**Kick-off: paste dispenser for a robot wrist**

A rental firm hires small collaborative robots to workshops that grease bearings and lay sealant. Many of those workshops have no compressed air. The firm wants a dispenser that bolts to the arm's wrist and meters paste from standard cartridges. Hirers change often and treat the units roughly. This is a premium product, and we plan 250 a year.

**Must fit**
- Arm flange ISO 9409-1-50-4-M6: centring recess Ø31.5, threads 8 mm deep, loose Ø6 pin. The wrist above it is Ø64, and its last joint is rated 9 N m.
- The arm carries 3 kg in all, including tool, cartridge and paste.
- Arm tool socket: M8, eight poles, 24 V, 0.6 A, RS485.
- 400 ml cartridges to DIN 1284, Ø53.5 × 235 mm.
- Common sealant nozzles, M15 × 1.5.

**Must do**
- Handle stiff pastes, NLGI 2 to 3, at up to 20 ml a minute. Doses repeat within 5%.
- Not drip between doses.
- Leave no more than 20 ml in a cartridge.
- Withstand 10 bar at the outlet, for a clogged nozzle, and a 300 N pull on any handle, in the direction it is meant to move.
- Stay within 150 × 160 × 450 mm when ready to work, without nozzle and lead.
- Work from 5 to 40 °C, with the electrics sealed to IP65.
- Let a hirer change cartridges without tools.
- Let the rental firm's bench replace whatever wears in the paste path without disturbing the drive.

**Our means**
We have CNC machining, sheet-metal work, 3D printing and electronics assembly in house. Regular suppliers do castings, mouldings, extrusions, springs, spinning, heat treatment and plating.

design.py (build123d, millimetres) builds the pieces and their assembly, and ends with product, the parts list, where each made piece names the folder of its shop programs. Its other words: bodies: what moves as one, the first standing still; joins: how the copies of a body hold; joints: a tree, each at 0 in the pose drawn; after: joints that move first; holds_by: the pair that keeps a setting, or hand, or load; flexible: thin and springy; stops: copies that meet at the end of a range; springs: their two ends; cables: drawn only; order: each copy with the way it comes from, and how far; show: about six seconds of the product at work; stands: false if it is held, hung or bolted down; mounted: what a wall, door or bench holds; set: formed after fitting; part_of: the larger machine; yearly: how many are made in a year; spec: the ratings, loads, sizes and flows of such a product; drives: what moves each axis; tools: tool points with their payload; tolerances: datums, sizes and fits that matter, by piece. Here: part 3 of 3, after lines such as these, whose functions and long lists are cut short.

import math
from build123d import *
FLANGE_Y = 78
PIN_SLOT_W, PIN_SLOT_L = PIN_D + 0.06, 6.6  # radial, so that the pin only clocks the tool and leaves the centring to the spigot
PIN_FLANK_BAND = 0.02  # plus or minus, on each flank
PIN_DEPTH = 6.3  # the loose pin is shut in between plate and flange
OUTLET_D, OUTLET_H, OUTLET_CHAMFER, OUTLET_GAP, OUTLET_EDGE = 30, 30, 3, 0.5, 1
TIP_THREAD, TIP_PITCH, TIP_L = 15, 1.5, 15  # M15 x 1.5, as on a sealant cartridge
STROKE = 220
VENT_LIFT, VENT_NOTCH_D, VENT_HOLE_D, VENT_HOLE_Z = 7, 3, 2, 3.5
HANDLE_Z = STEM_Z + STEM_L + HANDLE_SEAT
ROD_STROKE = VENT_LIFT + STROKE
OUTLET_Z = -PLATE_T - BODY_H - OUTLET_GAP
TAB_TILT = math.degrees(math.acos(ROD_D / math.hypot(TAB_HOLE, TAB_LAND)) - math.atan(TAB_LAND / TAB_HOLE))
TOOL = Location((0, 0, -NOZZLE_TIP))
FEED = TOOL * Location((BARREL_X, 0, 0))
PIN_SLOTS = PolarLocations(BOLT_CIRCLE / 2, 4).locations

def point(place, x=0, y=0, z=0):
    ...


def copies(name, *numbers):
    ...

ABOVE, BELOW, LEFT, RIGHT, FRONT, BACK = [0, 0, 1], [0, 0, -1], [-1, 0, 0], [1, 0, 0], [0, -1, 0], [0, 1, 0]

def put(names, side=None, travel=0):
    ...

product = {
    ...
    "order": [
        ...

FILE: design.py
        {"group": "barrel", "steps": [
            put("Barrel ring-1"), put("Barrel-1", ABOVE, 20), put("Spring seat-1", ABOVE, 15), put("@latch", ABOVE, 20), put("Feed spring-1", BELOW, 285), put("@plunger", BELOW, 330),
            put("Handle stem-1", ABOVE, 35), put("Handle-1", ABOVE, 15), put("Cartridge-1", BELOW, 250)]},
        put("@pump unit", BELOW, 20), put(copies("Flange screw", 1, 2, 3, 4), BELOW, 20), put("@barrel", ABOVE, 40),
        put("Tool plug-1", RIGHT, 15), put(["Wrist plug-1", "Wrist plug nut-1"], LEFT, 15), put("Nozzle-1", BELOW, 20),
    ],
    "show": [{"move": {"rod": VENT_LIFT}, "seconds": 0.1}, {"move": {"rod": ROD_STROKE, "follower": STROKE}, "seconds": 0.8}, {"move": {"rod tab": TAB_TILT}, "seconds": 0.2},
             {"move": {"rod": 0, "wrist 3": 35}, "seconds": 0.8}, {"move": {"rod tab": 0}, "seconds": 0.1}, {"light": True, "seconds": 0.2},
             {"move": {"wrist 3": -20, "auger": 2880, "follower": STROKE / 2}, "seconds": 2, "steady": True},
             {"move": {"wrist 1": 20, "wrist 2": 20, "wrist 3": 0, "auger": 4680, "follower": STROKE / 5}, "seconds": 1.3, "steady": True},
             {"move": {"wrist 1": 0, "wrist 2": 0, "auger": 4500}, "seconds": 0.8}],
    # The flanks of the pin slots clock the tool; they are finished in one set-up with the spigot
    "tolerances": {"Mount plate": {"general": "ISO 2768-mK", "features": [
        {"at": point(Location((0, FLANGE_Y)) * slot, 0, side * PIN_SLOT_W / 2, -PIN_DEPTH / 2), "place": PIN_FLANK_BAND} for slot in PIN_SLOTS for side in (-1, 1)]}},
    "spec": {
        "grams": 1700 + 45 + 1937 + 800,
        "volts": 24, "watts": 14.4,
        "ip": 65,  # of the motor and the board's room; the barrel is vented and the pump has a weep hole
        "mates": [["Mount plate-1", "PCD 50"], ["Mount plate-1", "NEMA 17"], ["Outlet-1", "M15x1.5"]],
        "loads": [{"in": "Outlet-1", "bar": 10}, {"on": "Handle-1", "newtons": 300, "way": ABOVE, "at": point(FEED, z=HANDLE_Z)}],
        "flows": [{"of": "grease", "bar": 0.7, "in": point(FEED, 14, 0, -23), "out": point(TOOL, z=OUTLET_Z - OUTLET_H - TIP_L + 3), "bore": 1.5}],
    },
}
